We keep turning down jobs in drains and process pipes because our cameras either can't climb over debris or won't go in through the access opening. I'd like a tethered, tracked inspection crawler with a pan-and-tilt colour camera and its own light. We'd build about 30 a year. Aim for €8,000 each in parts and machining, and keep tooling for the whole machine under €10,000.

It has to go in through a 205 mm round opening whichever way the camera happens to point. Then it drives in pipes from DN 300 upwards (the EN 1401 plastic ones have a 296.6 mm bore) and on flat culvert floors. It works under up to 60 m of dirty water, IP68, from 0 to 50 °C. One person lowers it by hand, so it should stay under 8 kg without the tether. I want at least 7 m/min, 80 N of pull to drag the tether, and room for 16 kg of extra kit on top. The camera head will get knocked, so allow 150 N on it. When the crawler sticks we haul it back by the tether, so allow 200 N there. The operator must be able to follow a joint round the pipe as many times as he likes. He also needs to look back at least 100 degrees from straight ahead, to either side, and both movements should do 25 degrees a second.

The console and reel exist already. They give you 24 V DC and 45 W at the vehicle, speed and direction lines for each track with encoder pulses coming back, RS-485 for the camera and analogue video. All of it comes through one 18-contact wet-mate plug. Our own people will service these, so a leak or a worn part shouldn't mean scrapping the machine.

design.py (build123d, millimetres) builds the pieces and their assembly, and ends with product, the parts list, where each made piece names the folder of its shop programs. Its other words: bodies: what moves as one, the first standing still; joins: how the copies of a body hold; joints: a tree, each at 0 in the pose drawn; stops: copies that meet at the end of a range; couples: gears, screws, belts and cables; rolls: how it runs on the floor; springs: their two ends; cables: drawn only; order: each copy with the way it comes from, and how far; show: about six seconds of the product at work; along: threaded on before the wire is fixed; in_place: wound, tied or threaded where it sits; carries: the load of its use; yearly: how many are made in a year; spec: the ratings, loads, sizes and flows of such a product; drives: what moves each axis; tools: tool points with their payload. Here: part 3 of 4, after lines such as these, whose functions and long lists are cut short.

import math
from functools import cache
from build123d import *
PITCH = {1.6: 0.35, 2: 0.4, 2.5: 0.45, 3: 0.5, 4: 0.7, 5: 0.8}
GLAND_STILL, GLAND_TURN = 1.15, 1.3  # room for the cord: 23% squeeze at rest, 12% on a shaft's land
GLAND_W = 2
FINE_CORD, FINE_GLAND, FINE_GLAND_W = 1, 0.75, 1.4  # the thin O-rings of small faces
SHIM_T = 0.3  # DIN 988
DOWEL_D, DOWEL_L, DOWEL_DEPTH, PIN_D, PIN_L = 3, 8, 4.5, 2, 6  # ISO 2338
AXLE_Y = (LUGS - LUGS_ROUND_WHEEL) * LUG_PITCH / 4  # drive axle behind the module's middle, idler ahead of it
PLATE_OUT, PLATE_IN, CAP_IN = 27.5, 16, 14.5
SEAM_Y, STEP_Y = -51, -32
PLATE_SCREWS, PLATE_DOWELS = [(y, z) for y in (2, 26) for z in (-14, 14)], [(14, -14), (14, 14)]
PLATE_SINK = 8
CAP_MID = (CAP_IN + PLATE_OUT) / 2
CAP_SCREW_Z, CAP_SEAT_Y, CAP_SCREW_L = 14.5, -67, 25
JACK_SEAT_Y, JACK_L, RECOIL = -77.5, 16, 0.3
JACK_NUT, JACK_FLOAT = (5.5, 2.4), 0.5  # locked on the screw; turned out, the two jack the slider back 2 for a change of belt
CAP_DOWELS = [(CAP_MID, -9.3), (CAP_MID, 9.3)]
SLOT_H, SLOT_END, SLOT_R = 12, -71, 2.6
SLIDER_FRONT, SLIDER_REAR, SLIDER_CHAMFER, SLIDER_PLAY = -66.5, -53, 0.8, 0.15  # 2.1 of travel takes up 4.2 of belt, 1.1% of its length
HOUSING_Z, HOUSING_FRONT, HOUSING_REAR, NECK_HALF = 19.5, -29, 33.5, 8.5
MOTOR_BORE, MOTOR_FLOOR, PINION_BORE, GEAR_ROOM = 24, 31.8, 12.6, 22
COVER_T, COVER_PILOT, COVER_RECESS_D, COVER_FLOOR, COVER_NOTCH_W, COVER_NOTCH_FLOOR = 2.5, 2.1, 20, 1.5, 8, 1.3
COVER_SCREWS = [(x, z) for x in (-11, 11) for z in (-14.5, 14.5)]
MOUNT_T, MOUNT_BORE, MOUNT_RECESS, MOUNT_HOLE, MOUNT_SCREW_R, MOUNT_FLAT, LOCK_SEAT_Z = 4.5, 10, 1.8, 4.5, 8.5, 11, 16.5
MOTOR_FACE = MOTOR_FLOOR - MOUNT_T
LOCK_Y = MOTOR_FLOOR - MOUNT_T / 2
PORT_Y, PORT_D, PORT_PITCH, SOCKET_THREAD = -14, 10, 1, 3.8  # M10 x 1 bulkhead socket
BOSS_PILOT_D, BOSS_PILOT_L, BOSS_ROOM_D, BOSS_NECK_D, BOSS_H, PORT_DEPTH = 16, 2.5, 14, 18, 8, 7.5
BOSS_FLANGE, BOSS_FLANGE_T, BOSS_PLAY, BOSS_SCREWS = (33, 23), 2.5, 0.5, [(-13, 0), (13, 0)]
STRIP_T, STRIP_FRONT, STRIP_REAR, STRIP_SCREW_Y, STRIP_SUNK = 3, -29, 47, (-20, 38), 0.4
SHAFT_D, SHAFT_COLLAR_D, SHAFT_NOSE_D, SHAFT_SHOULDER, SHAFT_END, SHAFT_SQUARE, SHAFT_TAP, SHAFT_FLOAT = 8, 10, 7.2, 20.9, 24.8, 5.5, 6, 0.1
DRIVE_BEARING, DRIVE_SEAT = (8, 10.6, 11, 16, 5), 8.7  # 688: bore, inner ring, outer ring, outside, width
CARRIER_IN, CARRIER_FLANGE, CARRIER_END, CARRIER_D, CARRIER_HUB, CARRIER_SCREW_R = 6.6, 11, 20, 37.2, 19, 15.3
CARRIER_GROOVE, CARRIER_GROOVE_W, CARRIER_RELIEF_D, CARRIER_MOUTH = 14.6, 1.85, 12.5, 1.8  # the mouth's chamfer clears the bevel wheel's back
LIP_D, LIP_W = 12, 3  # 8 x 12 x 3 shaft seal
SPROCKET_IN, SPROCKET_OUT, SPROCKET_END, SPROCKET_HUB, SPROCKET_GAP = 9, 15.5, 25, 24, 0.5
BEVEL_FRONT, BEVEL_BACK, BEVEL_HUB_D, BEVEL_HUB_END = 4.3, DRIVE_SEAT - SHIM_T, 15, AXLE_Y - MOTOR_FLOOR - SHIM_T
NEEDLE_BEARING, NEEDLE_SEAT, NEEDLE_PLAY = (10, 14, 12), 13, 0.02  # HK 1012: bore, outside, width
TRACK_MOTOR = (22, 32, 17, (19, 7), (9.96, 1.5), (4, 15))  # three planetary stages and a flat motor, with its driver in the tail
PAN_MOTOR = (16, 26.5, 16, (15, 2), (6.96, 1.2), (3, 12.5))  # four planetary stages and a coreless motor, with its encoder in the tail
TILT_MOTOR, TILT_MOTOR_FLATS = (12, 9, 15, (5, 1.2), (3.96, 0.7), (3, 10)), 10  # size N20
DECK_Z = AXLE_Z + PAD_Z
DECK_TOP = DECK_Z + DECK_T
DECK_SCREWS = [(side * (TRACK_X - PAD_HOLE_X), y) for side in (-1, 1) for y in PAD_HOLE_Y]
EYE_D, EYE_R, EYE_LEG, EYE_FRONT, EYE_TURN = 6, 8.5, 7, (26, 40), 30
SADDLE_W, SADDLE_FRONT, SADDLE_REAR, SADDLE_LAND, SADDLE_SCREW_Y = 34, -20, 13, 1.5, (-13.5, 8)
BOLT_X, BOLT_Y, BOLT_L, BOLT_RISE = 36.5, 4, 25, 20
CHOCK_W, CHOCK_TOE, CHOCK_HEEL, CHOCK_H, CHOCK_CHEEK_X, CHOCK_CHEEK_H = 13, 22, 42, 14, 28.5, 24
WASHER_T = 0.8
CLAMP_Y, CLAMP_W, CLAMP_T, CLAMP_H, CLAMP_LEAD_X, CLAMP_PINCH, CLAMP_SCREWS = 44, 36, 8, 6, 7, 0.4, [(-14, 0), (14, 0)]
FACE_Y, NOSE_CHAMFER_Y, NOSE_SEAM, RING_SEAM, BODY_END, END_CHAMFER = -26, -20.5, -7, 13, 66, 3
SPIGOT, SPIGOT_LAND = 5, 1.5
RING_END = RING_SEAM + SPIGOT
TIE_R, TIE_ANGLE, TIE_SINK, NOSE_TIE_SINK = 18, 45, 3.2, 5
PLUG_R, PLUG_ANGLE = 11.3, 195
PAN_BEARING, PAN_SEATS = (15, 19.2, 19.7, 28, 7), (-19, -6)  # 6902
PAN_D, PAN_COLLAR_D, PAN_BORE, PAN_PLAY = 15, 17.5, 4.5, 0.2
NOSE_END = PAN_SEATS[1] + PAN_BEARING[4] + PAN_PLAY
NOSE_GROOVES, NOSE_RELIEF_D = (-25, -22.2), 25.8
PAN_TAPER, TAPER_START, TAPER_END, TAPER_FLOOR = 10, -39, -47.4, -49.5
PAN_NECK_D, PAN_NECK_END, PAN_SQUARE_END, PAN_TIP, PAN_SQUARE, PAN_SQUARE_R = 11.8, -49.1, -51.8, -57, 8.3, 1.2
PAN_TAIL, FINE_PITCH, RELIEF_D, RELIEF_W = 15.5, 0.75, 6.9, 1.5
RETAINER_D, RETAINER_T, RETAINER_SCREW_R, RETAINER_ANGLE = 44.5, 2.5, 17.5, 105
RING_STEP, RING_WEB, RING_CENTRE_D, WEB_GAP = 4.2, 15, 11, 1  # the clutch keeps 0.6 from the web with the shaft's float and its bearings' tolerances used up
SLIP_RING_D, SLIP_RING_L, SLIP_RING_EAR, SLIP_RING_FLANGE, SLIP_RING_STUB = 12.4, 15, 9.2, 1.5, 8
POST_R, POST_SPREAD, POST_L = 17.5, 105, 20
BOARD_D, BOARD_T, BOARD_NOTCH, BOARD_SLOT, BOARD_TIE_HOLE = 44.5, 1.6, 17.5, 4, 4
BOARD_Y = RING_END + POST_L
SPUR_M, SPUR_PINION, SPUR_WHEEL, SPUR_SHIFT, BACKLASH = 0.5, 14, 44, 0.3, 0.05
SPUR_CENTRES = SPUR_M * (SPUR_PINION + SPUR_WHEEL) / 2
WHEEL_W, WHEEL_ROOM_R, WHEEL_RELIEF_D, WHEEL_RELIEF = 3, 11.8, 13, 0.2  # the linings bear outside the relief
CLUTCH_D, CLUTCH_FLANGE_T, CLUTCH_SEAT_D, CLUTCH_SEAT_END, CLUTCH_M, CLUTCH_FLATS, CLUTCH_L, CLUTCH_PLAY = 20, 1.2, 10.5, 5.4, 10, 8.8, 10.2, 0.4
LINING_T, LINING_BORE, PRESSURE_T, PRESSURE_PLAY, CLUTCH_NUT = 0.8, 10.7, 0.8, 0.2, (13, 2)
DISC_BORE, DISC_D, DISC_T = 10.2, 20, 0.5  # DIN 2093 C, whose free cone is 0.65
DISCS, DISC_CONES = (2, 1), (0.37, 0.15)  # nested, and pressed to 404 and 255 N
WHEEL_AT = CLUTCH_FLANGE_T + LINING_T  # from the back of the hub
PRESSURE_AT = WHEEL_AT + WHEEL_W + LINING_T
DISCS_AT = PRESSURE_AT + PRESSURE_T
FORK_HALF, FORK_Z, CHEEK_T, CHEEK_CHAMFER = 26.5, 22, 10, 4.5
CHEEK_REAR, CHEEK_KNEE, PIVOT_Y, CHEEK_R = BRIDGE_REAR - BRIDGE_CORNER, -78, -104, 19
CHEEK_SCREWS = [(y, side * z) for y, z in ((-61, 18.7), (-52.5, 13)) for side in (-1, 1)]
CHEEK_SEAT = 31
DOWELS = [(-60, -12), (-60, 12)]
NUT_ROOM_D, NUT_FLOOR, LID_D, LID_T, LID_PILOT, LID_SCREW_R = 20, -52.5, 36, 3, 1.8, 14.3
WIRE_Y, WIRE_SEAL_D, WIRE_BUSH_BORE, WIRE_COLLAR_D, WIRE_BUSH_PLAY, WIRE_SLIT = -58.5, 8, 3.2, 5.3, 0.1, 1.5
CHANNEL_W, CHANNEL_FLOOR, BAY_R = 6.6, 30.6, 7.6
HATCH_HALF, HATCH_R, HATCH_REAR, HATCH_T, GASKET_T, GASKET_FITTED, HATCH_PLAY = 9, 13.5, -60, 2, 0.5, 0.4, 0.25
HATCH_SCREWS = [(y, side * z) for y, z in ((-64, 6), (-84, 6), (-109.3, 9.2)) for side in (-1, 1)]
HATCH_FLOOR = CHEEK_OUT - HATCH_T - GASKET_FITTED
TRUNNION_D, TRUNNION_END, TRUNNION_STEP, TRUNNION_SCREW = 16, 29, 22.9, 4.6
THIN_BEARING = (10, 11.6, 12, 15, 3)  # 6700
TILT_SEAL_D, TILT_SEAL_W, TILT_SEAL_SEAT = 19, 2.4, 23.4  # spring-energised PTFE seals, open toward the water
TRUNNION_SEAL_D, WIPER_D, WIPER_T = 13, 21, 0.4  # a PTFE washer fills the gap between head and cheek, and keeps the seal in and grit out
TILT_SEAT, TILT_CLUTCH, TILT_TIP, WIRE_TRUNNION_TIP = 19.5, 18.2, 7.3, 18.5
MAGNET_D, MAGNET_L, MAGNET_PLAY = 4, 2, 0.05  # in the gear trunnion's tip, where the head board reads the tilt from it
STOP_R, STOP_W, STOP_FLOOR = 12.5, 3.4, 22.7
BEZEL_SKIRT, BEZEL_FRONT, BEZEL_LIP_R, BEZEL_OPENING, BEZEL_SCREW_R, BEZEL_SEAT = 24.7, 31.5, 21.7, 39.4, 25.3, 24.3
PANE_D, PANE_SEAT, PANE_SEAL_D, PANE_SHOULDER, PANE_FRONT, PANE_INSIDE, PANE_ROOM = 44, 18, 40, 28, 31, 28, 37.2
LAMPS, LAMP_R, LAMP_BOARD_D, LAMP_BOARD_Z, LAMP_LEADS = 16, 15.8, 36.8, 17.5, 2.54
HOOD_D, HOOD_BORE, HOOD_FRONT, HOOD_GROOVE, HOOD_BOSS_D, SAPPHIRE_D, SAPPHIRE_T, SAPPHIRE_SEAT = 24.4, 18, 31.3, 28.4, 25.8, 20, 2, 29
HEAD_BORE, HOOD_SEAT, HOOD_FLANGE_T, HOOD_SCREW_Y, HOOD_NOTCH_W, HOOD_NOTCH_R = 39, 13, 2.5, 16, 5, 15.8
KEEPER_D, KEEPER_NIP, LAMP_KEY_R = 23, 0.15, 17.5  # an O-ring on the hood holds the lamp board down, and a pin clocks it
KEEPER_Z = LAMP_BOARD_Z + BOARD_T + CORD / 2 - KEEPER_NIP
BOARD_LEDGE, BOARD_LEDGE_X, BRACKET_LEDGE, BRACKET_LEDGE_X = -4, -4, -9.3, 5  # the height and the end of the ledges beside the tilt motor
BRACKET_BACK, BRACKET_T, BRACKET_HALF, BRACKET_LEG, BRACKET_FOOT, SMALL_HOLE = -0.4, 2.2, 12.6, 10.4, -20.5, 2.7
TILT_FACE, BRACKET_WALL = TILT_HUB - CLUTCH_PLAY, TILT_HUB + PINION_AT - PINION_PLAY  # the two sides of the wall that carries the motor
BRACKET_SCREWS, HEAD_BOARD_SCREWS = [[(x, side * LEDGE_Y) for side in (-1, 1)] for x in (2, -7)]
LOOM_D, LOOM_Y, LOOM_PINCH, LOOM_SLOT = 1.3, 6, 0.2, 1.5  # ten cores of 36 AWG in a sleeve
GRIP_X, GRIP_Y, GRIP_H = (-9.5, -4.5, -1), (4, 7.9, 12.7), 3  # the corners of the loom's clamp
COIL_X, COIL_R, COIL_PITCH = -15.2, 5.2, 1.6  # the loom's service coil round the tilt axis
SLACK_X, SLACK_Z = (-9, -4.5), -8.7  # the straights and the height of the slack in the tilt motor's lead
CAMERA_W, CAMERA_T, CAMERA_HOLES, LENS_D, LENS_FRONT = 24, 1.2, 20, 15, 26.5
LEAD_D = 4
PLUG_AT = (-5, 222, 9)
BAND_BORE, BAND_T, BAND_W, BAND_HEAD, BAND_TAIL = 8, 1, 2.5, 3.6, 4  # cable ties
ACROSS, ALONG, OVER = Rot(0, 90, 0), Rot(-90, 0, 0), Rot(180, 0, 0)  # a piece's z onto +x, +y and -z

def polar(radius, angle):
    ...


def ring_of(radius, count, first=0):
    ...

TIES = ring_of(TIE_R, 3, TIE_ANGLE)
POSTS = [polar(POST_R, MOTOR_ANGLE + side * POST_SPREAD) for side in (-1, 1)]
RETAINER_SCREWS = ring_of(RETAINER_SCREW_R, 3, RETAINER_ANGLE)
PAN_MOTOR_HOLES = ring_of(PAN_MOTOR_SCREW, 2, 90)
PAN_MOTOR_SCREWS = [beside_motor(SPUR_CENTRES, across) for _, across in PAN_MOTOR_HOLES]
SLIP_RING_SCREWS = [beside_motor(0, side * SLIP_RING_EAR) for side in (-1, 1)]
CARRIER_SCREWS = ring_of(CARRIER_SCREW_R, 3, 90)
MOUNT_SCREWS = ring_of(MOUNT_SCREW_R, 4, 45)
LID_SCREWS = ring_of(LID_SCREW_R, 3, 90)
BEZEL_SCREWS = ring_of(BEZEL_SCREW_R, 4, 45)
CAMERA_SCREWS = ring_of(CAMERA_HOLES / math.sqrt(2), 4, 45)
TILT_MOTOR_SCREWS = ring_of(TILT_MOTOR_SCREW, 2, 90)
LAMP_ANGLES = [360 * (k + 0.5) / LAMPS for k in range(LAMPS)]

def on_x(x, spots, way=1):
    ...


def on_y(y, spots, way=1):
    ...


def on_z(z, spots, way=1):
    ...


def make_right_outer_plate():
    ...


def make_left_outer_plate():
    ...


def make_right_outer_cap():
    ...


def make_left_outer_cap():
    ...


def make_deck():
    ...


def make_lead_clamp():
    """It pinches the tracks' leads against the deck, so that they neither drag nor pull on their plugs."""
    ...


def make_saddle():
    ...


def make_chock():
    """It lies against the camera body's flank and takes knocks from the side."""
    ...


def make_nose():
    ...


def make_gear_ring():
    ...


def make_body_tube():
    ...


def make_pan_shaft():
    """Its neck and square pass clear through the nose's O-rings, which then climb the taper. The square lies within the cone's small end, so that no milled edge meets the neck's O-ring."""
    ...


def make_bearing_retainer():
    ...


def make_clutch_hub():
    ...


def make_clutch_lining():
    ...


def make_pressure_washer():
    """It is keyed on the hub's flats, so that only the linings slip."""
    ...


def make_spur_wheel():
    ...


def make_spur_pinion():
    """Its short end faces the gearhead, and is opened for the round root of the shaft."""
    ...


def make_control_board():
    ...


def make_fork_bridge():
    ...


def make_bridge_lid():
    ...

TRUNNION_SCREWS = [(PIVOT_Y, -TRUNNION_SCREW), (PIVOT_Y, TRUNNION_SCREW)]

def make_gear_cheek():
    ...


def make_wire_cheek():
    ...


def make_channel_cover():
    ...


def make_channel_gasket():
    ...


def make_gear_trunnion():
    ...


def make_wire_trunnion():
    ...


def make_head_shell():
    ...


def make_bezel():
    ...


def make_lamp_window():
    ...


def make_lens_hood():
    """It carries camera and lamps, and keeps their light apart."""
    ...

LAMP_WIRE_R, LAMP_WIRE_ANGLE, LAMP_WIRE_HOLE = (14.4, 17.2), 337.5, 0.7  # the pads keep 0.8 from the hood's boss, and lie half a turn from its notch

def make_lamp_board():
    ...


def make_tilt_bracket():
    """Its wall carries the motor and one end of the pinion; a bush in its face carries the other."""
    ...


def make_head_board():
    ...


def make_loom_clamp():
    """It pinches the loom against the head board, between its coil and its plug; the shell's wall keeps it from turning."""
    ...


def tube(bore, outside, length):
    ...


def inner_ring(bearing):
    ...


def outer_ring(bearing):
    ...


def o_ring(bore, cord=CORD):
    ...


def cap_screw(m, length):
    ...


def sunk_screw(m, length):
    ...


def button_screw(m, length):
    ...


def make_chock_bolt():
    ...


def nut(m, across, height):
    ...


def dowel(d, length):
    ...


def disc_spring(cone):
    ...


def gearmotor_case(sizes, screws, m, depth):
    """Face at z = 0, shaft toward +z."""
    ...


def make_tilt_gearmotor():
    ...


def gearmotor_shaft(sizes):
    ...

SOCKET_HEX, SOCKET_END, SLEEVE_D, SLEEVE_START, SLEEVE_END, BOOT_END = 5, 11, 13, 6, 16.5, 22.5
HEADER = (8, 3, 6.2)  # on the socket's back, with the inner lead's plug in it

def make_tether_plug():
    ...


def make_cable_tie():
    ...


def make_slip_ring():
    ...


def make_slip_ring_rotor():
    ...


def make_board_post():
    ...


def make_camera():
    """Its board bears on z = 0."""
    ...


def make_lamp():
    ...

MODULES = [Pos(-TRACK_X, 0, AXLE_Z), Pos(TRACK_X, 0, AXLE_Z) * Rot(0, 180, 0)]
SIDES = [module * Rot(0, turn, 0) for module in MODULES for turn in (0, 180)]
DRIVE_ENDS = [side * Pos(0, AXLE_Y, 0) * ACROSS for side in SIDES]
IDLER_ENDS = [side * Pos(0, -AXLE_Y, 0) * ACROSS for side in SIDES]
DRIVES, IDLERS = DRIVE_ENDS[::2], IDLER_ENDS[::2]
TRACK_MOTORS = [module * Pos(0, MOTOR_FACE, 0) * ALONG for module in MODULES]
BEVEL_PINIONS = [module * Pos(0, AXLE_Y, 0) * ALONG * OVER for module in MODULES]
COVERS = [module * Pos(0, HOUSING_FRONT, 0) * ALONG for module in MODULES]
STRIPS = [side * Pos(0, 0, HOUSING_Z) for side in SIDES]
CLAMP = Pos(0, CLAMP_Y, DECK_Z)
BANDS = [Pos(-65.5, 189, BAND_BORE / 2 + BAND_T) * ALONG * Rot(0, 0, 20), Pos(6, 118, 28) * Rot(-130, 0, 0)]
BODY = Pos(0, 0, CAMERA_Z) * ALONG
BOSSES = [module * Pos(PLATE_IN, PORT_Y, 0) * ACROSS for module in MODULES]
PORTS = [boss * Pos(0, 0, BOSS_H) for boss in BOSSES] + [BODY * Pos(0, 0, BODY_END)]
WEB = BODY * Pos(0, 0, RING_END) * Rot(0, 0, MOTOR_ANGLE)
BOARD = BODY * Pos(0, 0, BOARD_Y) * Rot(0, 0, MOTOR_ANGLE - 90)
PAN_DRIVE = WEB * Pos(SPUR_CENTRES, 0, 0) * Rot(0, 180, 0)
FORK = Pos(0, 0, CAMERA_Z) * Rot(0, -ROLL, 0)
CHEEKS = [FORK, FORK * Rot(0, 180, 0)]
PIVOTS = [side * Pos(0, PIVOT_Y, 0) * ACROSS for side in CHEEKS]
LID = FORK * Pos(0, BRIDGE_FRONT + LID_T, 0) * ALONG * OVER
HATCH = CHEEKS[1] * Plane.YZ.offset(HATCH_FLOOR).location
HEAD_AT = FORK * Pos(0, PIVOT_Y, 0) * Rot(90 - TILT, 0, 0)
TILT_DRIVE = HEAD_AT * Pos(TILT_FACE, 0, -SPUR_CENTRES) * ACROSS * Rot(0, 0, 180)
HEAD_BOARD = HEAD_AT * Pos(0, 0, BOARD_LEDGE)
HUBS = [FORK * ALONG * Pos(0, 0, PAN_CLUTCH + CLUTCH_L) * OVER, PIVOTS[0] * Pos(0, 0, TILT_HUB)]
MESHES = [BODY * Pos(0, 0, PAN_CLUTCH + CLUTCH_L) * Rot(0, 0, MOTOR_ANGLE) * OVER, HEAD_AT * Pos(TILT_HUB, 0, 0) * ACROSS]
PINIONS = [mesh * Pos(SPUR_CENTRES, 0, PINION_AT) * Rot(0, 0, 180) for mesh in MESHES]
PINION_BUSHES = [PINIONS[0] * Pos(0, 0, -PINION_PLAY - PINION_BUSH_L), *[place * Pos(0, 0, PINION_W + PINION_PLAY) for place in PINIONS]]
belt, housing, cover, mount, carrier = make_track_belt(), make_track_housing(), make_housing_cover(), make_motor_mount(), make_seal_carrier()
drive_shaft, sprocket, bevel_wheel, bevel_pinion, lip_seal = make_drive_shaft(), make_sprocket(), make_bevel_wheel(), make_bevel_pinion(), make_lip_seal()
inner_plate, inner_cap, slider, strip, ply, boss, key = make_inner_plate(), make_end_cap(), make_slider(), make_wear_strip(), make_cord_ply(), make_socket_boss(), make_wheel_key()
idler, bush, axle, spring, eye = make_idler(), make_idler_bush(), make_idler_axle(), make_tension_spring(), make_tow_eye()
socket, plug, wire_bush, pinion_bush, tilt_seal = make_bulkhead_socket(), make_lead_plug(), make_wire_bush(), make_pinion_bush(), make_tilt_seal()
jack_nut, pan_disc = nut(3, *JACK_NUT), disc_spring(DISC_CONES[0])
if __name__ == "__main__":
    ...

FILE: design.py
    track_motor, track_output = gearmotor_case(TRACK_MOTOR, MOUNT_SCREWS, 2, 4.5), gearmotor_shaft(TRACK_MOTOR)
    wheel, pinion, post, lamp, tie = make_spur_wheel(), make_spur_pinion(), make_board_post(), make_lamp(), make_cable_tie()
    hub, lining, pressure_washer, clutch_nut = make_clutch_hub(), make_clutch_lining(), make_pressure_washer(), nut(CLUTCH_M, *CLUTCH_NUT)
    seal_z, fine_z, groove_z, gland_z = GLAND_STILL / 2, FINE_GLAND / 2, CARRIER_GROOVE_W / 2, GLAND_W / 2
    assembly = Compound(children=[
        Pos(0, 0, DECK_Z) * make_deck(),  # Deck-1
        *[Pos(side * EYE_FRONT[0], EYE_FRONT[1], DECK_Z) * Rot(0, 0, side * EYE_TURN) * eye for side in (-1, 1)],  # Tow eye
        *[Pos(x, y, DECK_TOP) * tube(4.3, 9, WASHER_T) for x, y in DECK_SCREWS],  # Deck washer
        *[Pos(x, y, DECK_TOP + WASHER_T) * cap_screw(4, 12) for x, y in DECK_SCREWS],  # Deck screw
        Pos(0, 0, DECK_TOP) * make_saddle(),  # Saddle-1
        *[site * cap_screw(4, 16) for site in on_z(DECK_Z, [(0, y) for y in SADDLE_SCREW_Y], -1)],  # Saddle screw
        Pos(0, BOLT_Y, DECK_TOP) * make_chock(),  # Chock-1
        Pos(BOLT_X, BOLT_Y, DECK_TOP + BOLT_RISE) * make_chock_bolt(),  # Chock bolt-1
        Pos(BOLT_X, BOLT_Y, DECK_TOP + CHOCK_H) * nut(5, 8, 4.7),  # Chock nut-1
        *[module * ACROSS * belt for module in MODULES],  # Track belt
        *[module * ACROSS * ply for module in MODULES],  # Cord ply
        *[module * housing for module in MODULES],  # Track housing
        *[place * cover for place in COVERS],  # Housing cover
        *[place * Pos(0, 0, seal_z) * o_ring(MOTOR_BORE) for place in COVERS],  # Cover O-ring
        *[place * site * cap_screw(3, 8) for place in COVERS for site in on_z(-COVER_T, COVER_SCREWS, -1)],  # Cover screw
        *[place * track_motor for place in TRACK_MOTORS],  # Track gearmotor
        *[place * track_output for place in TRACK_MOTORS],  # Track gearmotor shaft
        *[place * mount for place in TRACK_MOTORS],  # Motor mount
        *[place * site * sunk_screw(2, 8) for place in TRACK_MOTORS for site in on_z(MOUNT_T, MOUNT_SCREWS)],  # Track motor screw
        *[module * Pos(0, LOCK_Y, LOCK_SEAT_Z) * cap_screw(2.5, 8) for module in MODULES],  # Mount seal screw
        *[place * bevel_pinion for place in BEVEL_PINIONS],  # Bevel pinion
        *[place * Pos(0, 0, BEVEL_HUB_END) * tube(4.1, 8, SHIM_T) for place in BEVEL_PINIONS],  # Pinion shim
        *[place * Pos(0, 0, NEEDLE_SEAT) * tube(NEEDLE_BEARING[0] + NEEDLE_PLAY, *NEEDLE_BEARING[1:]) for place in BEVEL_PINIONS],  # Pinion needle bearing
        *[place * drive_shaft for place in DRIVES],  # Drive shaft
        *[place * bevel_wheel for place in DRIVES],  # Bevel wheel
        *[place * key for place in DRIVES],  # Wheel key
        *[place * Pos(0, 0, BEVEL_BACK) * tube(8.1, 10, SHIM_T) for place in DRIVES],  # Wheel shim
        *[end * carrier for end in DRIVE_ENDS],  # Seal carrier
        *[end * Pos(0, 0, NECK_HALF - fine_z) * o_ring(GEAR_ROOM, FINE_CORD) for end in DRIVE_ENDS],  # Carrier O-ring
        *[end * site * sunk_screw(2.5, 6) for end in DRIVE_ENDS for site in on_z(CARRIER_FLANGE, CARRIER_SCREWS)],  # Carrier screw
        *[end * Pos(0, 0, DRIVE_SEAT) * outer_ring(DRIVE_BEARING) for end in DRIVE_ENDS],  # Drive bearing outer
        *[end * Pos(0, 0, DRIVE_SEAT) * inner_ring(DRIVE_BEARING) for end in DRIVE_ENDS],  # Drive bearing inner
        *[end * Pos(0, 0, CARRIER_GROOVE + groove_z) * o_ring(SHAFT_D) for end in DRIVE_ENDS],  # Shaft O-ring
        *[end * Pos(0, 0, CARRIER_END - LIP_W) * lip_seal for end in DRIVE_ENDS],  # Lip seal
        *[end * sprocket for end in DRIVE_ENDS],  # Sprocket
        *[end * Pos(0, 0, SPROCKET_END) * tube(3.2, 9, WASHER_T) for end in DRIVE_ENDS],  # Sprocket washer
        *[end * Pos(0, 0, SPROCKET_END + WASHER_T) * button_screw(3, 6) for end in DRIVE_ENDS],  # Sprocket screw with thread lock
        *[place * strip for place in STRIPS],  # Wear strip
        *[place * Pos(0, y, STRIP_T - STRIP_SUNK) * sunk_screw(2.5, 6) for place in STRIPS for y in STRIP_SCREW_Y],  # Strip screw
        *[side * inner_plate for side in SIDES[::2]],  # Inner plate
        SIDES[1] * make_right_outer_plate(),  # Right outer plate-1
        SIDES[3] * make_left_outer_plate(),  # Left outer plate-1
        *[side * site * dowel(DOWEL_D, DOWEL_L) for side in SIDES for site in on_x(PLATE_IN - DOWEL_DEPTH, PLATE_DOWELS)],  # Plate dowel
        *[side * site * cap_screw(4, 10) for side in SIDES for site in on_x(PLATE_OUT - PLATE_SINK, PLATE_SCREWS)],  # Plate screw
        *[side * inner_cap for side in SIDES[::2]],  # End cap
        SIDES[1] * make_right_outer_cap(),  # Right outer cap-1
        SIDES[3] * make_left_outer_cap(),  # Left outer cap-1
        *[side * site * dowel(DOWEL_D, DOWEL_L) for side in SIDES for site in on_y(SEAM_Y + DOWEL_DEPTH, CAP_DOWELS, -1)],  # Cap dowel
        *[side * Pos(CAP_MID, CAP_SEAT_Y, z) * ALONG * OVER * cap_screw(3, CAP_SCREW_L) for side in SIDES for z in (-CAP_SCREW_Z, CAP_SCREW_Z)],  # End cap screw
        *[side * Pos(CAP_MID, JACK_SEAT_Y - RECOIL, 0) * ALONG * OVER * cap_screw(3, JACK_L) for side in SIDES],  # Tension screw with thread lock
        *[side * Pos(CAP_MID, SLOT_END + JACK_FLOAT, 0) * ALONG * jack_nut for side in SIDES],  # Tension nut with thread lock
        *[side * slider for side in SIDES],  # Slider
        *[side * Pos(CAP_MID, SLIDER_REAR, 0) * ALONG * spring for side in SIDES],  # Tension spring
        *[place * axle for place in IDLERS],  # Idler axle
        *[place * idler for place in IDLERS],  # Idler
        *[end * bush for end in IDLER_ENDS],  # Idler bush
        *[place * boss for place in BOSSES],  # Socket boss
        *[place * Pos(0, 0, -seal_z) * o_ring(BOSS_PILOT_D) for place in BOSSES],  # Boss O-ring
        *[place * site * sunk_screw(2.5, 6) for place in BOSSES for site in on_z(BOSS_FLANGE_T, BOSS_SCREWS)],  # Boss screw
        *[place * socket for place in PORTS],  # Bulkhead socket
        *[place * Pos(0, 0, fine_z) * o_ring(PORT_D, FINE_CORD) for place in PORTS],  # Socket O-ring
        *[place * plug for place in PORTS],  # Lead plug
        CLAMP * make_lead_clamp(),  # Lead clamp-1
        *[CLAMP * site * cap_screw(3, 10) for site in on_z(-CLAMP_H, CLAMP_SCREWS, -1)],  # Clamp screw with thread lock
        Pos(PLUG_AT) * ACROSS * make_tether_plug(),  # Tether plug-1
        *[place * tie for place in BANDS],  # Cable tie
        BODY * make_nose(),  # Nose-1
        BODY * make_gear_ring(),  # Gear ring-1
        BODY * make_body_tube(),  # Body tube-1
        *[BODY * Pos(0, 0, y + SPIGOT_LAND + gland_z) * o_ring(43.5) for y in (NOSE_SEAM, RING_SEAM)],  # Body O-ring
        *[BODY * site * cap_screw(3, 30) for site in on_z(FACE_Y + NOSE_TIE_SINK, TIES, -1)],  # Nose seal screw
        *[BODY * site * cap_screw(3, 50) for site in on_z(BODY_END - TIE_SINK, TIES)],  # Rear seal screw
        BODY * Pos(*polar(PLUG_R, PLUG_ANGLE), FACE_Y) * OVER * button_screw(3, 6),  # Test plug-1
        *[BODY * Pos(0, 0, y + groove_z) * o_ring(PAN_D) for y in NOSE_GROOVES],  # Pan O-ring
        *[BODY * Pos(0, 0, y) * outer_ring(PAN_BEARING) for y in PAN_SEATS],  # Pan bearing outer
        *[BODY * Pos(0, 0, y) * inner_ring(PAN_BEARING) for y in PAN_SEATS],  # Pan bearing inner
        BODY * Pos(0, 0, NOSE_END) * make_bearing_retainer(),  # Bearing retainer-1
        *[BODY * site * sunk_screw(2.5, 6) for site in on_z(NOSE_END + RETAINER_T, RETAINER_SCREWS)],  # Retainer screw
        FORK * ALONG * make_pan_shaft(),  # Pan shaft-1
        PAN_DRIVE * gearmotor_case(PAN_MOTOR, PAN_MOTOR_HOLES, 1.6, 4.5),  # Pan gearmotor-1
        PAN_DRIVE * gearmotor_shaft(PAN_MOTOR),  # Pan gearmotor shaft-1
        *[BODY * site * cap_screw(1.6, 6) for site in on_z(RING_WEB, PAN_MOTOR_SCREWS, -1)],  # Pan motor screw
        *[place * hub for place in HUBS],  # Clutch hub
        *[place * Pos(0, 0, z) * lining for place in HUBS for z in (CLUTCH_FLANGE_T, WHEEL_AT + WHEEL_W)],  # Clutch lining
        *[mesh * Pos(0, 0, WHEEL_AT) * Rot(0, 0, 180 / SPUR_WHEEL) * wheel for mesh in MESHES],  # Spur wheel
        *[place * Pos(0, 0, PRESSURE_AT) * pressure_washer for place in HUBS],  # Pressure washer
        *[HUBS[0] * Pos(0, 0, DISCS_AT + k * DISC_T) * pan_disc for k in range(DISCS[0])],  # Pan disc spring
        HUBS[1] * Pos(0, 0, DISCS_AT) * disc_spring(DISC_CONES[1]),  # Tilt disc spring-1
        *[place * Pos(0, 0, DISCS_AT + count * DISC_T + cone) * clutch_nut for place, count, cone in zip(HUBS, DISCS, DISC_CONES)],  # Clutch nut with thread lock
        *[place * pinion for place in PINIONS],  # Spur pinion
        *[place * pinion_bush for place in PINION_BUSHES],  # Pinion bush
        WEB * make_slip_ring(),  # Slip ring-1
        WEB * make_slip_ring_rotor(),  # Slip ring rotor-1
        *[BODY * site * cap_screw(2.5, 4) for site in on_z(RING_END + SLIP_RING_FLANGE, SLIP_RING_SCREWS)],  # Slip ring screw
        *[BODY * site * post for site in on_z(RING_END, POSTS)],  # Board post
        BOARD * make_control_board(),  # Control board-1

        *[BODY * site * cap_screw(2.5, 5) for site in on_z(BOARD_Y + BOARD_T, POSTS)],  # Board screw
        FORK * make_fork_bridge(),  # Fork bridge-1
        FORK * ALONG * Pos(0, 0, TAPER_END - gland_z) * o_ring(11.5),  # Neck O-ring-1
        FORK * Pos(0, NUT_FLOOR, 0) * ALONG * OVER * nut(8, 13, 4),  # Pan nut with thread lock-1
        LID * make_bridge_lid(),  # Bridge lid-1
        LID * Pos(0, 0, -seal_z) * o_ring(NUT_ROOM_D),  # Lid O-ring-1
        *[LID * site * sunk_screw(2.5, 6) for site in on_z(LID_T, LID_SCREWS)],  # Lid screw
        CHEEKS[0] * make_gear_cheek(),  # Gear cheek-1
        CHEEKS[1] * make_wire_cheek(),  # Wire cheek-1
        *[side * site * cap_screw(2.5, 8) for side in CHEEKS for site in on_x(CHEEK_SEAT, CHEEK_SCREWS)],  # Cheek screw
        *[side * site * dowel(DOWEL_D, DOWEL_L) for side in CHEEKS for site in on_x(FORK_HALF - DOWEL_DEPTH, DOWELS)],  # Cheek dowel
        FORK * Pos(FORK_HALF + DOWEL_DEPTH + 0.5 - DOWEL_L, PIVOT_Y + STOP_R, 0) * ACROSS * dowel(DOWEL_D, DOWEL_L),  # Tilt stop pin-1
        CHEEKS[1] * Pos(FORK_HALF - seal_z, WIRE_Y, 0) * ACROSS * o_ring(WIRE_SEAL_D),  # Cheek O-ring-1
        HATCH * make_channel_gasket(),  # Channel gasket-1
        HATCH * Pos(0, 0, GASKET_FITTED) * make_channel_cover(),  # Channel cover-1
        *[HATCH * site * sunk_screw(2, 6) for site in on_z(GASKET_FITTED + HATCH_T, HATCH_SCREWS)],  # Channel screw
        PIVOTS[0] * make_gear_trunnion(),  # Gear trunnion-1
        PIVOTS[1] * make_wire_trunnion(),  # Wire trunnion-1
        *[CHEEKS[1] * Pos(0, y, 0) * ACROSS * wire_bush for y in (WIRE_Y, PIVOT_Y)],  # Wire bush
        *[side * site * cap_screw(2.5, 5) for side in CHEEKS for site in on_x(CHANNEL_FLOOR, TRUNNION_SCREWS)],  # Trunnion screw
        PIVOTS[0] * Pos(0, 0, TILT_TIP) * tube(0, MAGNET_D, MAGNET_L),  # Tilt encoder magnet-1
        *[place * Pos(0, 0, TILT_SEAL_SEAT) * tilt_seal for place in PIVOTS],  # Tilt seal
        *[place * Pos(0, 0, FORK_HALF - WIPER_T) * tube(TRUNNION_D, WIPER_D, WIPER_T) for place in PIVOTS],  # Tilt wiper
        PIVOTS[1] * Pos(0, 0, TRUNNION_END - fine_z) * o_ring(TRUNNION_SEAL_D, FINE_CORD),  # Trunnion O-ring-1
        *[place * Pos(0, 0, TILT_SEAT) * outer_ring(THIN_BEARING) for place in PIVOTS],  # Tilt bearing outer
        *[place * Pos(0, 0, TILT_SEAT) * inner_ring(THIN_BEARING) for place in PIVOTS],  # Tilt bearing inner
        HEAD_AT * make_head_shell(),  # Head shell-1
        HEAD_AT * make_tilt_bracket(),  # Tilt bracket-1
        *[HEAD_AT * site * cap_screw(2.5, 6) for site in on_z(BRACKET_LEDGE + BRACKET_T, BRACKET_SCREWS)],  # Bracket screw
        TILT_DRIVE * make_tilt_gearmotor(),  # Tilt gearmotor-1
        TILT_DRIVE * gearmotor_shaft(TILT_MOTOR),  # Tilt gearmotor shaft-1
        *[TILT_DRIVE * site * sunk_screw(1.6, 4) for site in on_z(BRACKET_WALL - TILT_FACE, TILT_MOTOR_SCREWS)],  # Tilt motor screw
        HEAD_BOARD * make_head_board(),  # Head board-1
        HEAD_BOARD * Pos(*HEAD_BOARD_SCREWS[0], BOARD_T) * cap_screw(2.5, 6),  # Head board screw-1
        HEAD_BOARD * Pos(0, 0, BOARD_T) * make_loom_clamp(),  # Loom clamp-1
        HEAD_BOARD * Pos(*HEAD_BOARD_SCREWS[1], BOARD_T + GRIP_H) * cap_screw(2.5, 10),  # Loom clamp screw with thread lock-1
        HEAD_AT * make_lens_hood(),  # Lens hood-1
        HEAD_AT * Pos(LAMP_KEY_R, 0, HOOD_SEAT) * dowel(PIN_D, PIN_L),  # Lamp board key-1
        *[HEAD_AT * Pos(0, y, HOOD_SEAT + HOOD_FLANGE_T) * sunk_screw(2.5, 6) for y in (-HOOD_SCREW_Y, HOOD_SCREW_Y)],  # Hood screw
        HEAD_AT * Pos(0, 0, HOOD_GROOVE + gland_z) * o_ring(GEAR_ROOM),  # Hood O-ring-1
        HEAD_AT * Pos(0, 0, SAPPHIRE_SEAT) * tube(0, SAPPHIRE_D, SAPPHIRE_T),  # Lens window-1
        HEAD_AT * Pos(0, 0, HOOD_SEAT) * make_camera(),  # Camera-1
        *[HEAD_AT * site * cap_screw(2, 4) for site in on_z(HOOD_SEAT - CAMERA_T, CAMERA_SCREWS, -1)],  # Camera screw
        HEAD_AT * Pos(0, 0, LAMP_BOARD_Z) * make_lamp_board(),  # Lamp board-1
        HEAD_AT * Pos(0, 0, KEEPER_Z) * o_ring(KEEPER_D),  # Lamp board keeper-1
        *[HEAD_AT * Rot(0, 0, a) * Pos(LAMP_R, 0, LAMP_BOARD_Z + BOARD_T) * lamp for a in LAMP_ANGLES],  # LED
        HEAD_AT * make_lamp_window(),  # Lamp window-1
        HEAD_AT * Pos(0, 0, PANE_SEAT + seal_z) * o_ring(PANE_SEAL_D),  # Window O-ring-1
        HEAD_AT * make_bezel(),  # Bezel-1
        *[HEAD_AT * site * cap_screw(2.5, 8) for site in on_z(BEZEL_SEAT, BEZEL_SCREWS)],  # Bezel screw
    ])


def made(name, material="stainless steel 316", finish="stainless steel", **more):
    return {name: {"folder": name.lower().replace(" ", "_"), "material": material, "finish": finish, **more}}


def bought(name, *pieces, **more):
    return {piece: {"bought": name, **more} for piece in pieces}


def gearmotor(name, piece, grams, threads):
    return {**bought(name, piece, finish="steel", grams=grams, threads=threads), **bought(name, f"{piece} shaft", finish="steel")}


def male(m, length, pitch=None):
    return [{"male": True, "d": m, "pitch": pitch or PITCH[m], "from": [0, 0, 0], "to": [0, 0, -length]}]


def female(m, spots, top, depth):
    return [{"male": False, "d": m, "pitch": PITCH[m], "from": [x, y, top], "to": [x, y, top - depth]} for x, y in spots]


def names(piece, count=1, group=0):
    """The copies of a piece in one track module, or on one of its sides."""
    return [f"{piece}-{group * count + k + 1}" for k in range(count)]


def point(place, x=0, y=0, z=0):
    return [round(v, 3) for v in (place * Pos(x, y, z)).position]


def way(place, x=0, y=0, z=0):
    return [round(b - a, 3) for a, b in zip(point(place), point(place, x, y, z))]


def put(copies, place, x=0, y=0, z=0):
    """A step of the assembly: the copies come from (x, y, z) away, in the axes of that place."""
    travel = math.hypot(x, y, z)
    return {"put": [copies] if isinstance(copies, str) else copies, "from": way(place, x / travel, y / travel, z / travel), "travel": travel}


def group(name, first, *steps):
    return {"group": name, "steps": [{"put": first}, *steps]}


def cable(d, finish, *stations):
    """Each station: body, place, point and direction."""
    return {"d": d, "finish": finish, "through": [[body, point(place, *at), way(place, *toward)] for body, place, at, toward in stations]}


WORLD = Location()
STEEL = {"finish": "stainless steel"}
RUBBER = {"material": "rubber NBR", "finish": "black rubber"}
TRACKS = ("right", "left")  # as the robot drives


def track_order(k):
    module, track, (inner, outer) = MODULES[k], TRACKS[k], (2 * k, 2 * k + 1)
    one = lambda piece, n=k: f"{piece}-{n + 1}"

    def carrier(n):
        end = DRIVE_ENDS[n]
        return [group(f"carrier {n + 1}", [one("Seal carrier", n)], put(one("Shaft O-ring", n), end, z=15), put(one("Lip seal", n), end, z=8),
                      put([one("Drive bearing outer", n), one("Drive bearing inner", n)], end, z=-10), put(one("Carrier O-ring", n), end, z=-8)),
                put(f"@carrier {n + 1}", end, z=25), put(names("Carrier screw", 3, n), end, z=20)]

    def wheels(n):
        return [put(one(piece, n), DRIVE_ENDS[n], z=20) for piece in ("Sprocket", "Sprocket washer", "Sprocket screw with thread lock")] + [
            put(one("Wear strip", n), SIDES[n], z=15), put(names("Strip screw", 2, n), SIDES[n], z=15)]

    def side(n, plate, cap):
        """A side is built on the bench, where the cap's screws draw the spring in; it goes on and comes off as one, with its slider jacked back."""
        at = SIDES[n]
        return [group(f"cap {n + 1}", [cap], put(one("Tension screw with thread lock", n), at, y=-20), put(one("Tension nut with thread lock", n), at, y=12), put(one("Slider", n), at, y=18)),
                group(f"side {n + 1}", [plate], put(names("Cap dowel", 2, n), at, y=-10), put(one("Tension spring", n), at, y=-22), put(f"@cap {n + 1}", at, y=-25),
                      put(names("End cap screw", 2, n), at, y=-35)),
                put(f"@side {n + 1}", at, x=30), put(names("Plate screw", 4, n), at, x=20)]

    return group(
        f"{track} track", [one("Track housing")], *[put(names("Plate dowel", 2, n), SIDES[n], x=10) for n in (inner, outer)], put(one("Pinion needle bearing"), module, y=-78), *carrier(outer),
        {"put": [one("Bevel pinion")], "path": [way(module, y=15.8), way(module, x=25)]},
        group(f"{track} shaft", [one("Drive shaft")], put(one("Wheel key"), DRIVES[k], x=6), put(one("Bevel wheel"), module, x=25), put(one("Wheel shim"), module, x=20)),
        put(f"@{track} shaft", module, x=50), *carrier(inner),
        group(f"{track} motor", [one("Track gearmotor"), one("Track gearmotor shaft")], put(one("Motor mount"), module, y=20), put(names("Track motor screw", 4, k), module, y=15),
              put(one("Pinion shim"), module, y=12)),
        put(f"@{track} motor", module, y=-85), put(one("Mount seal screw"), module, z=15),
        group(f"{track} cover", [one("Housing cover")], put(one("Cover O-ring"), module, y=6)), put(f"@{track} cover", module, y=-10), put(names("Cover screw", 4, k), module, y=-15),
        # The socket is screwed into its boss on the bench. The motor's lead is then plugged into it, and the boss goes on without turning.
        group(f"{track} boss", [one("Socket boss")], put(one("Boss O-ring"), module, x=-6),
              group(f"{track} socket", [one("Bulkhead socket")], put(one("Socket O-ring"), module, x=-12)), put(f"@{track} socket", module, x=14)),
        put(f"@{track} boss", module, x=10), put(names("Boss screw", 2, k), module, x=12),
        *wheels(inner), *wheels(outer), *side(inner, one("Inner plate"), one("End cap")),
        # The belt is hooked over the idler first, and both go on sideways: its teeth pass through the gaps of the outer sprocket, and never climb the idler.
        group(f"{track} idler", [one("Idler")], put(one("Idler bush", inner), module, x=16), put(one("Idler bush", outer), module, x=-16), put(one("Idler axle"), module, x=45),
              group(f"{track} belt", [one("Cord ply")], put(one("Track belt"), module, x=-30)), {"put": [f"@{track} belt"], "path": [way(module, y=-AXLE_Y), way(module, x=-45)]}),
        put(f"@{track} idler", module, x=-45), *side(outer, f"{track.title()} outer plate-1", f"{track.title()} outer cap-1"))


def clutch_stack(k):
    """The pieces of a clutch, from its flange to its nut."""
    first, second = names("Clutch lining", 2, k)
    return [f"Clutch hub-{k + 1}", first, f"Spur wheel-{k + 1}", second, f"Pressure washer-{k + 1}",
            *names(("Pan disc spring", "Tilt disc spring")[k], DISCS[k]), f"Clutch nut with thread lock-{k + 1}"]


def clutch_order(k, name):
    """A clutch is built and set on the bench, and goes in as one."""
    hub, *rest = clutch_stack(k)
    return group(name, [hub], *[put(copy, HUBS[k], z=12) for copy in rest])


def track_joints(k):
    module, track = MODULES[k], TRACKS[k]
    return [{"name": f"{track} track", "type": "hinge", "on": "chassis", "moves": f"{track} sprockets", "at": point(module, y=AXLE_Y), "axis": [1, 0, 0]},
            {"name": f"{track} motor", "type": "hinge", "on": "chassis", "moves": f"{track} pinion", "at": point(module, y=MOTOR_FACE), "axis": [0, 1, 0]},
            {"name": f"{track} recoil", "type": "slide", "on": "chassis", "moves": f"{track} sliders", "at": point(module, y=-AXLE_Y), "axis": [0, 1, 0], "range": [0, RECOIL]},
            {"name": f"{track} idler", "type": "hinge", "on": f"{track} sliders", "moves": f"{track} idler", "at": point(module, y=-AXLE_Y), "axis": [1, 0, 0]}]


def track_bodies(k):
    of = lambda *counts: [name for piece, count in counts for name in names(piece, count, k)]
    return {f"{TRACKS[k]} sprockets": of(("Drive shaft", 1), ("Bevel wheel", 1), ("Wheel key", 1), ("Wheel shim", 1), ("Drive bearing inner", 2), ("Sprocket", 2), ("Sprocket washer", 2), ("Sprocket screw with thread lock", 2)),
            f"{TRACKS[k]} pinion": of(("Track gearmotor shaft", 1), ("Bevel pinion", 1), ("Pinion shim", 1)),
            f"{TRACKS[k]} sliders": of(("Slider", 2), ("Idler axle", 1), ("Tension screw with thread lock", 2), ("Tension nut with thread lock", 2)),
            f"{TRACKS[k]} idler": of(("Idler", 1), ("Idler bush", 2))}


def track_lead(k):
    """From a track's plug through the clamp and the two ties, in a loop on the floor, to the tether plug."""
    side, z, out = 2 * k - 1, LEAD_D / 2 + 0.2, (LEAD_D + 0.5) * k
    return cable(LEAD_D, "black rubber", ("chassis", PORTS[k], (0, 0, BOOT_END), (0, 0, 1)), ("chassis", PORTS[k], (0, LEAD_BEND, BOOT_END + LEAD_BEND), (0, 1, 0)),
                 *[("chassis", CLAMP, (side * CLAMP_LEAD_X, y, (CLAMP_PINCH - LEAD_D) / 2), (0, 1, 0)) for y in (-CLAMP_T, CLAMP_T)],
                 ("chassis", BANDS[1], (*BUNDLE[1 - k], 0), (0, 0, 1)), ("chassis", WORLD, (-22, 146 + out, z), (-1, 0.3, 0)), ("chassis", WORLD, (-54, 157 + out, z), (-1, 0.7, 0)),
                 ("chassis", BANDS[0], (side * BUNDLE_R, 0, 0), (0, 0, 1)), PLUG_END)


def head_socket(name):
    return "head", HEAD_BOARD, (*HEAD_SOCKETS[name], HEAD_BOARD_TOP), (0, 0, 1)


def head_loom():
    """From the trunnion the loom swings out into three loose turns, which the whole tilt winds up or unwinds by a third of a turn; then come the clamp, a bow and the plug."""
    r, (_, knee, front), floor = 3.2 * LOOM_D, GRIP_X, BOARD_T + (LOOM_D - LOOM_PINCH) / 2
    return [("fork", HEAD_AT, (COIL_X - r, 0, 0), (1, 0, 0)), ("head", HEAD_AT, (COIL_X, -r, 0), (0, -1, 0)), ("head", HEAD_AT, (COIL_X, -2 * r, r), (0, 0, 1)), ("head", HEAD_AT, (COIL_X, -r, 2 * r), (0, 1, 0)),
            *[("head", HEAD_AT * Rot(-90 * k, 0, 0), (COIL_X + k * COIL_PITCH / 4, 0, COIL_R), (COIL_PITCH, math.tau * COIL_R, 0)) for k in range(1, 9)],
            *[("head", HEAD_BOARD, (x, LOOM_Y, floor), (1, 0, 0)) for x in (knee - 1, front)],
            ("head", HEAD_BOARD, (front + r, LOOM_Y, floor + r), (0, 0, 1)), ("head", HEAD_BOARD, (front + r, LOOM_Y - r, floor + 2 * r), (0, -1, 0)), (*head_socket("loom")[:3], (0, 0, -1))]


def tilt_lead():
    """Out of the socket's mouth, down, and in an S between board and motor: drawn out, it reaches the board held over the open shell."""
    (x, y), (ahead, under), (back, front) = HEAD_SOCKETS["motor"], SIDE_MOUTH, SLACK_X
    z, bow, tail = BOARD_LEDGE - under, abs(y) / 2, TILT_FACE - sum(TILT_MOTOR[1:3]) - TILT_MOTOR[3][1] / 2
    r = (z - SLACK_Z) / 2
    slack = [((front, y), (-1, 0)), ((back, y), (-1, 0)), ((back - bow, y / 2), (0, 1)), ((back, 0), (1, 0)), ((front, 0), (1, 0)), ((front + bow, bow), (0, 1)),
             ((front, -y), (-1, 0)), ((tail + 3, -y), (-1, 0))]
    return cable(0.6, "grey plastic", *[("head", HEAD_AT, (along, y, z), (1, 0, 0)) for along in (x + ahead, front)], ("head", HEAD_AT, (front + r, y, z - r), (0, 0, -1)),
                 *[("head", HEAD_AT, (*at, SLACK_Z), (*toward, 0)) for at, toward in slack],
                 ("head", HEAD_AT, (tail, bow, SLACK_Z - 1), (0, -1, -0.7)), ("head", HEAD_AT, (tail, 0, TILT_MOTOR[3][0] / 2 - SPUR_CENTRES), (0, -0.7, -1)))


def lamp_lead(colour, lane, pad):
    """Up through the hood's notch, and half a turn round its boss, under the lamp board: unwound, it lets the board hang aside."""
    z = HOOD_SEAT + HOOD_FLANGE_T + 0.4
    return cable(0.6, f"{colour} plastic", head_socket("lamps"), ("head", HEAD_AT, (-12, 0.5, HOOD_SEAT - lane / 4), (-1, 0.2, 0.2)), ("head", HEAD_AT, (-lane, 1, HOOD_SEAT + 0.5), (0, 0, 1)),
                 *[("head", HEAD_AT * Rot(0, 0, angle), (lane, 0, z), (0, 1, 0)) for angle in (187, 230, 270, 310)],
                 ("head", HEAD_AT * Rot(0, 0, LAMP_WIRE_ANGLE), (pad, 0, LAMP_BOARD_Z), (0, 1, 1)))


LEAD_BEND, BUNDLE_R = 12.5, (BAND_BORE - LEAD_D) / 2 + CLAMP_PINCH
BUNDLE = ring_of(BUNDLE_R, 3, 30)  # the three leads in a tie
PLUG_END = ("chassis", Pos(PLUG_AT), (0, 0, 0), (1, 0, 0))
HEADER_TOP = -SOCKET_THREAD - HEADER[2]
HEADER_Y = BODY_END + HEADER_TOP - BOARD_Y  # of the camera's socket, above the control board
WIRE_X, WIRE_BEND, WIRE_SWAY = 1 - HATCH_FLOOR, 5.4, 0.6  # the loom lies on the outside of each bend
TAIL_Y, FLAT_X = HOUSING_FRONT + COVER_NOTCH_FLOOR + 0.5, (TRACK_MOTOR[0] + MOTOR_BORE) / 4  # the flat cable lies between a track motor and its bore
BOARD_TOP, HEAD_BOARD_TOP = BOARD_T + 4.5, BOARD_T + 2  # the mouths of the boards' sockets
TETHER_SOCKET, PAN_SOCKET, HEAD_SOCKET = (10.5, -13.4), (10.6, 2.8), (-10.6, 0.3)  # on the control board: 6, 7 and 10 ways, so that each plug fits its own only
HEAD_SOCKETS = {"loom": (1, -6.4), "camera": (-3.5, -3.2), "lamps": (-8, -2), "motor": (-7.8, -4.5)}  # on the head board; the motor's is underneath
SIDE_MOUTH = (1.3, 0.9)  # the motor's socket opens toward +x: its mouth, ahead of its middle and under the board

product = {
    "name": "Tracked pipe inspection crawler robot with pan-and-tilt camera",
    "yearly": 30,
    "pieces": {
        **made("Deck"), **made("Tow eye"), **made("Saddle"), **made("Chock", "acetal (POM)", "black plastic"), **made("Lead clamp", "acetal (POM)", "black plastic"),
        **made("Track belt", "rubber NBR", "black rubber"),
        **bought("endless ply of aramid cord, dipped for NBR, 380 x 24.4 x 0.4, breaks at 5 kN", "Cord ply", material="fabric", finish="black rubber", grams=5),
        **made("Track housing"), **made("Housing cover"), **made("Socket boss"), **made("Motor mount", "aluminium 6061-T6", "aluminium"),
        **made("Drive shaft", finish="chrome"), **made("Seal carrier"), **made("Sprocket"), **made("Wear strip", "HDPE", "black plastic"),
        **made("Inner plate"), **made("Right outer plate"), **made("Left outer plate"), **made("End cap"), **made("Right outer cap"), **made("Left outer cap"),
        **made("Slider", "phosphor bronze", "bronze"),
        **made("Tension spring", "stainless steel 304"),
        **made("Idler axle"), **made("Idler"), **made("Idler bush", "acetal (POM)", "black plastic"),
        **made("Nose"), **made("Gear ring"), **made("Body tube"), **made("Bearing retainer"),
        **made("Pan shaft", finish="chrome", threads=[{"male": True, "d": 8, "pitch": FINE_PITCH, "from": [0, 0, PAN_TIP], "to": [0, 0, PAN_SQUARE_END - RELIEF_W]}]),
        **made("Clutch hub", "stainless steel 303", threads=[{"male": True, "d": CLUTCH_M, "pitch": FINE_PITCH, "from": [0, 0, CLUTCH_L], "to": [0, 0, DISCS_AT]}]),
        **made("Clutch lining", "phenolic laminate", "brown plastic"), **made("Pressure washer"),
        **made("Spur wheel", "phosphor bronze", "bronze"), **made("Spur pinion", "stainless steel 303"), **made("Pinion bush", "phosphor bronze", "bronze"), **made("Control board", "FR4", "green"),
        **made("Fork bridge"), **made("Bridge lid"), **made("Gear cheek"), **made("Wire cheek"), **made("Channel cover"), **made("Channel gasket", "rubber NBR", "black rubber"),
        **made("Gear trunnion"), **made("Wire trunnion"), **made("Wire bush", "acetal (POM)", "white plastic"),
        **made("Head shell", finish="blackened steel"), **made("Tilt bracket", "phosphor bronze", "bronze"), **made("Head board", "FR4", "green"), **made("Loom clamp", "acetal (POM)", "white plastic"),
        **made("Lens hood", finish="blackened steel"), **made("Lamp board", "FR4", "white"), **made("Lamp window", "acrylic", "clear"), **made("Bezel"),
        **gearmotor("flat brushless DC motor 24 V 15 W 8600 rpm, 22 mm, with built-in driver and Hall encoder, and planetary gearhead 83:1, 1.2 N m", "Track gearmotor", 105, female(2, MOUNT_SCREWS, 0, 4.5)),
        **gearmotor("coreless DC motor 15 V 1 W 5800 rpm, 16 mm, suppressed, with encoder, and planetary gearhead 370:1, 0.25 N m", "Pan gearmotor", 40, female(1.6, PAN_MOTOR_HOLES, 0, 4.5)),
        **gearmotor("brushed DC motor size N20, 12 V 1 W, suppressed, with metal spur gearhead 380:1, 16 rpm at 0.11 N m, 0.2 N m at most", "Tilt gearmotor", 10, female(1.6, TILT_MOTOR_SCREWS, 0, 2.5)),
        **bought("bevel gear module 0.7, 30 teeth, case-hardened, bore 8 with keyway", "Bevel wheel", material="case-hardening steel 16MnCr5", finish="steel"),
        **bought("bevel gear module 0.7, 15 teeth, case-hardened 60 HRC, D-bore 4, hub ground to 10 h5", "Bevel pinion", material="case-hardening steel 16MnCr5", finish="steel"),
        **bought("parallel key DIN 6885 A 3 x 3 x 8", "Wheel key", material="steel C45", finish="steel"),
        **bought("shim DIN 988 8 x 10 x 0.3", "Wheel shim", material="spring steel", finish="steel"), **bought("shim DIN 988 4 x 8 x 0.3", "Pinion shim", material="spring steel", finish="steel"),
        **bought("drawn cup needle bearing HK 1012, 10 x 14 x 12", "Pinion needle bearing", material="bearing steel 100Cr6", finish="steel", grams=4.8),
        **bought("BEARING 688", "Drive bearing outer", "Drive bearing inner"), **bought("BEARING 6902", "Pan bearing outer", "Pan bearing inner"),
        **bought("ball bearing 6700, 10 x 15 x 3", "Tilt bearing outer", "Tilt bearing inner", material="bearing steel 100Cr6", finish="steel"),
        **bought("PTFE washer 16 x 21 x 0.4", "Tilt wiper", material="PTFE", finish="white plastic"),
        **bought("spring-energised PTFE rotary seal 16 x 19 x 2.4, light 316 spring, 20 bar", "Tilt seal", material="PTFE", finish="white plastic", flexible=True),
        **bought("encoder magnet 4 x 2, NdFeB, diametrically magnetised, nickel-plated", "Tilt encoder magnet", finish="steel", grams=0.2),
        **bought("radial shaft lip seal 8 x 12 x 3 NBR", "Lip seal", **RUBBER),
        **bought("ORING 8x1.5", "Shaft O-ring", "Cheek O-ring"), **bought("ORING 11.5x1.5", "Neck O-ring"), **bought("ORING 15x1.5", "Pan O-ring"),
        **bought("ORING 20x1.5", "Lid O-ring"), **bought("ORING 22x1.5", "Hood O-ring"), **bought("ORING 24x1.5", "Cover O-ring"), **bought("ORING 40x1.5", "Window O-ring"),
        **bought("ORING 23x1.5", "Lamp board keeper"), **bought("ORING 43.5x1.5", "Body O-ring"), **bought("ORING 10x1", "Socket O-ring"), **bought("ORING 13x1", "Trunnion O-ring"),
        **bought("ORING 16x1.5", "Boss O-ring"), **bought("ORING 22x1", "Carrier O-ring"),
        **bought("bulkhead socket M10x1, 6 contacts 3 A, keyed, 10 bar, with a keyed 2 A header on its back", "Bulkhead socket", material="stainless steel 316", **STEEL,
                 threads=male(PORT_D, SOCKET_THREAD, PORT_PITCH) + [{"male": True, "d": PORT_D, "pitch": PORT_PITCH, "from": [0, 0, SOCKET_END], "to": [0, 0, SOCKET_HEX]}]),
        **bought("cable plug with M10x1 locking sleeve, 6 contacts 3 A, keyed, 10 bar, overmoulded on its lead", "Lead plug", finish="black plastic", grams=6,
                 threads=[{"male": False, "d": PORT_D, "pitch": PORT_PITCH, "from": [0, 0, SLEEVE_START], "to": [0, 0, SOCKET_END]}]),
        **bought("wet-mate DC power plug 24 V 5 A, 18 contacts, keyed, overmoulded on three leads", "Tether plug", finish="black plastic", grams=35),
        **bought("cable tie 2.5 x 100, clipped", "Cable tie", material="PA6", finish="black plastic"),
        **bought("capsule slip ring 12.4 mm, 10 ways, 1 A, with a keyed plug on each loom", "Slip ring", finish="black plastic", grams=8), **bought("capsule slip ring 12.4 mm, 10 ways, 1 A, with a keyed plug on each loom", "Slip ring rotor", finish="black plastic", grams=1),
        **bought("colour board camera 24 x 24, 1/3 inch, 9 to 16 V 1 W, with M12 lens", "Camera", finish="black plastic", grams=11),
        **bought("white LED 5 mm 20 mA, flangeless, leads clipped", "LED", finish="#e8ecf0 plastic", grams=0.3),
        **bought("sapphire window 20 x 2", "Lens window", material="glass", finish="clear", grams=2.5),
        **bought("hexagon standoff M2.5 x 20, male-female", "Board post", material="brass C360", finish="brass", threads=male(2.5, 5) + female(2.5, [(0, 0)], POST_L, 6)),
        **bought("slotted cheese head screw ISO 1207 M5x25 A4", "Chock bolt", material="stainless steel 316", threads=male(5, BOLT_L), **STEEL),
        # A seal screw's O-ring lies in a groove under its head, and is not drawn
        **bought("seal screw M2.5x8 A4, socket head with captive O-ring", "Mount seal screw", material="stainless steel 316", threads=male(2.5, 8), **STEEL),
        **bought("seal screw M3x30 A4, socket head with captive O-ring", "Nose seal screw", material="stainless steel 316", threads=male(3, 30), **STEEL),
        **bought("seal screw M3x50 A4, socket head with captive O-ring", "Rear seal screw", material="stainless steel 316", threads=male(3, 50), **STEEL),
        **bought("seal screw M3x6 A4, button head with captive O-ring", "Test plug", material="stainless steel 316", threads=male(3, 6), **STEEL),
        **bought("disc spring DIN 2093 C 20 x 10.2 x 0.5, free height 1.15", "Pan disc spring", "Tilt disc spring", material="spring steel", finish="blackened steel"),
        **bought("thin hexagon nut M10x0.75, 13 across flats, 2 high", "Clutch nut with thread lock", material="stainless steel 303", **STEEL,
                 threads=[{"male": False, "d": CLUTCH_M, "pitch": FINE_PITCH, "from": [0, 0, 0], "to": [0, 0, CLUTCH_NUT[1]]}]),
        **bought("large washer ISO 7093 M3 A4", "Sprocket washer", material="stainless steel 316", **STEEL), **bought("ISO7089 M4", "Deck washer", **STEEL),
        **bought("ISO4762 M4x10", "Plate screw", **STEEL), **bought("ISO4762 M4x12", "Deck screw", **STEEL), **bought("ISO4762 M4x16", "Saddle screw", **STEEL),
        **bought("ISO4762 M3x10", "Clamp screw with thread lock", **STEEL), **bought("ISO4762 M3x16", "Tension screw with thread lock", **STEEL), **bought("ISO4032 M3", "Tension nut with thread lock", **STEEL),
        **bought("ISO4762 M3x8", "Cover screw", **STEEL), **bought("ISO4762 M3x25", "End cap screw", **STEEL), **bought("ISO4762 M2.5x4", "Slip ring screw", **STEEL),
        **bought("ISO4762 M2.5x6", "Bracket screw", "Head board screw", **STEEL), **bought("ISO4762 M2.5x10", "Loom clamp screw with thread lock", **STEEL),
        **bought("ISO4762 M2.5x5", "Board screw", "Trunnion screw", **STEEL), **bought("ISO4762 M2.5x8", "Cheek screw", "Bezel screw", **STEEL),
        **bought("ISO4762 M1.6x6", "Pan motor screw", **STEEL), **bought("ISO4762 M2x4", "Camera screw", **STEEL),
        **bought("ISO10642 M2.5x6", "Carrier screw", "Strip screw", "Lid screw", "Hood screw", "Boss screw", "Retainer screw", **STEEL), **bought("ISO10642 M2x8", "Track motor screw", **STEEL),
        **bought("ISO10642 M2x6", "Channel screw", **STEEL), **bought("ISO7380 M3x6", "Sprocket screw with thread lock", **STEEL),
        **bought("countersunk screw ISO 14581 M1.6x4 A2, hexalobular", "Tilt motor screw", material="stainless steel 304", threads=male(1.6, 4), **STEEL),
        **bought("ISO4032 M5", "Chock nut", **STEEL), **bought("ISO4035 M8x0.75", "Pan nut with thread lock", **STEEL),
        **bought("ISO2338 2x6", "Lamp board key", **STEEL), **bought("ISO2338 3x8", "Cheek dowel", "Plate dowel", "Cap dowel", **STEEL),
        **bought("hardened stainless dowel pin ISO 8734-C1 3 x 8", "Tilt stop pin", material="stainless steel 420", **STEEL),
    },
    "bodies": {
        "chassis": ["Deck-1"],  # the belts are counted with it, though they run round their wheels
        **track_bodies(0), **track_bodies(1),
        "fork": [*[f"{piece}-1" for piece in ("Fork bridge", "Pan shaft", "Neck O-ring", "Pan nut with thread lock", "Bridge lid", "Lid O-ring", "Gear cheek", "Wire cheek", "Tilt stop pin", "Cheek O-ring",
                                              "Channel gasket", "Channel cover", "Gear trunnion", "Wire trunnion", "Trunnion O-ring", "Slip ring rotor", "Tilt encoder magnet")],
                 *[name for piece in ("Pan bearing inner", "Tilt bearing inner", "Tilt wiper", "Wire bush") for name in names(piece, 2)],
                 *clutch_stack(0), *clutch_stack(1),  # they turn with the fork until a knock makes them slip
                 *names("Lid screw", 3), *names("Cheek screw", 8), *names("Cheek dowel", 4), *names("Channel screw", 6), *names("Trunnion screw", 4)],
        "pan pinion": ["Pan gearmotor shaft-1", "Spur pinion-1"],
        "head": [*[f"{piece}-1" for piece in ("Head shell", "Tilt bracket", "Tilt gearmotor", "Head board", "Lens hood", "Hood O-ring", "Lens window", "Camera", "Lamp board", "Lamp board key", "Lamp board keeper", "Lamp window", "Window O-ring", "Bezel")],
                 "Head board screw-1", "Loom clamp-1", "Loom clamp screw with thread lock-1", "Pinion bush-3",
                 *[name for piece in ("Tilt bearing outer", "Bracket screw", "Tilt motor screw", "Tilt seal", "Hood screw") for name in names(piece, 2)],
                 *names("Camera screw", 4), *names("LED", LAMPS), *names("Bezel screw", 4)],
        "tilt pinion": ["Tilt gearmotor shaft-1", "Spur pinion-2"],
    },
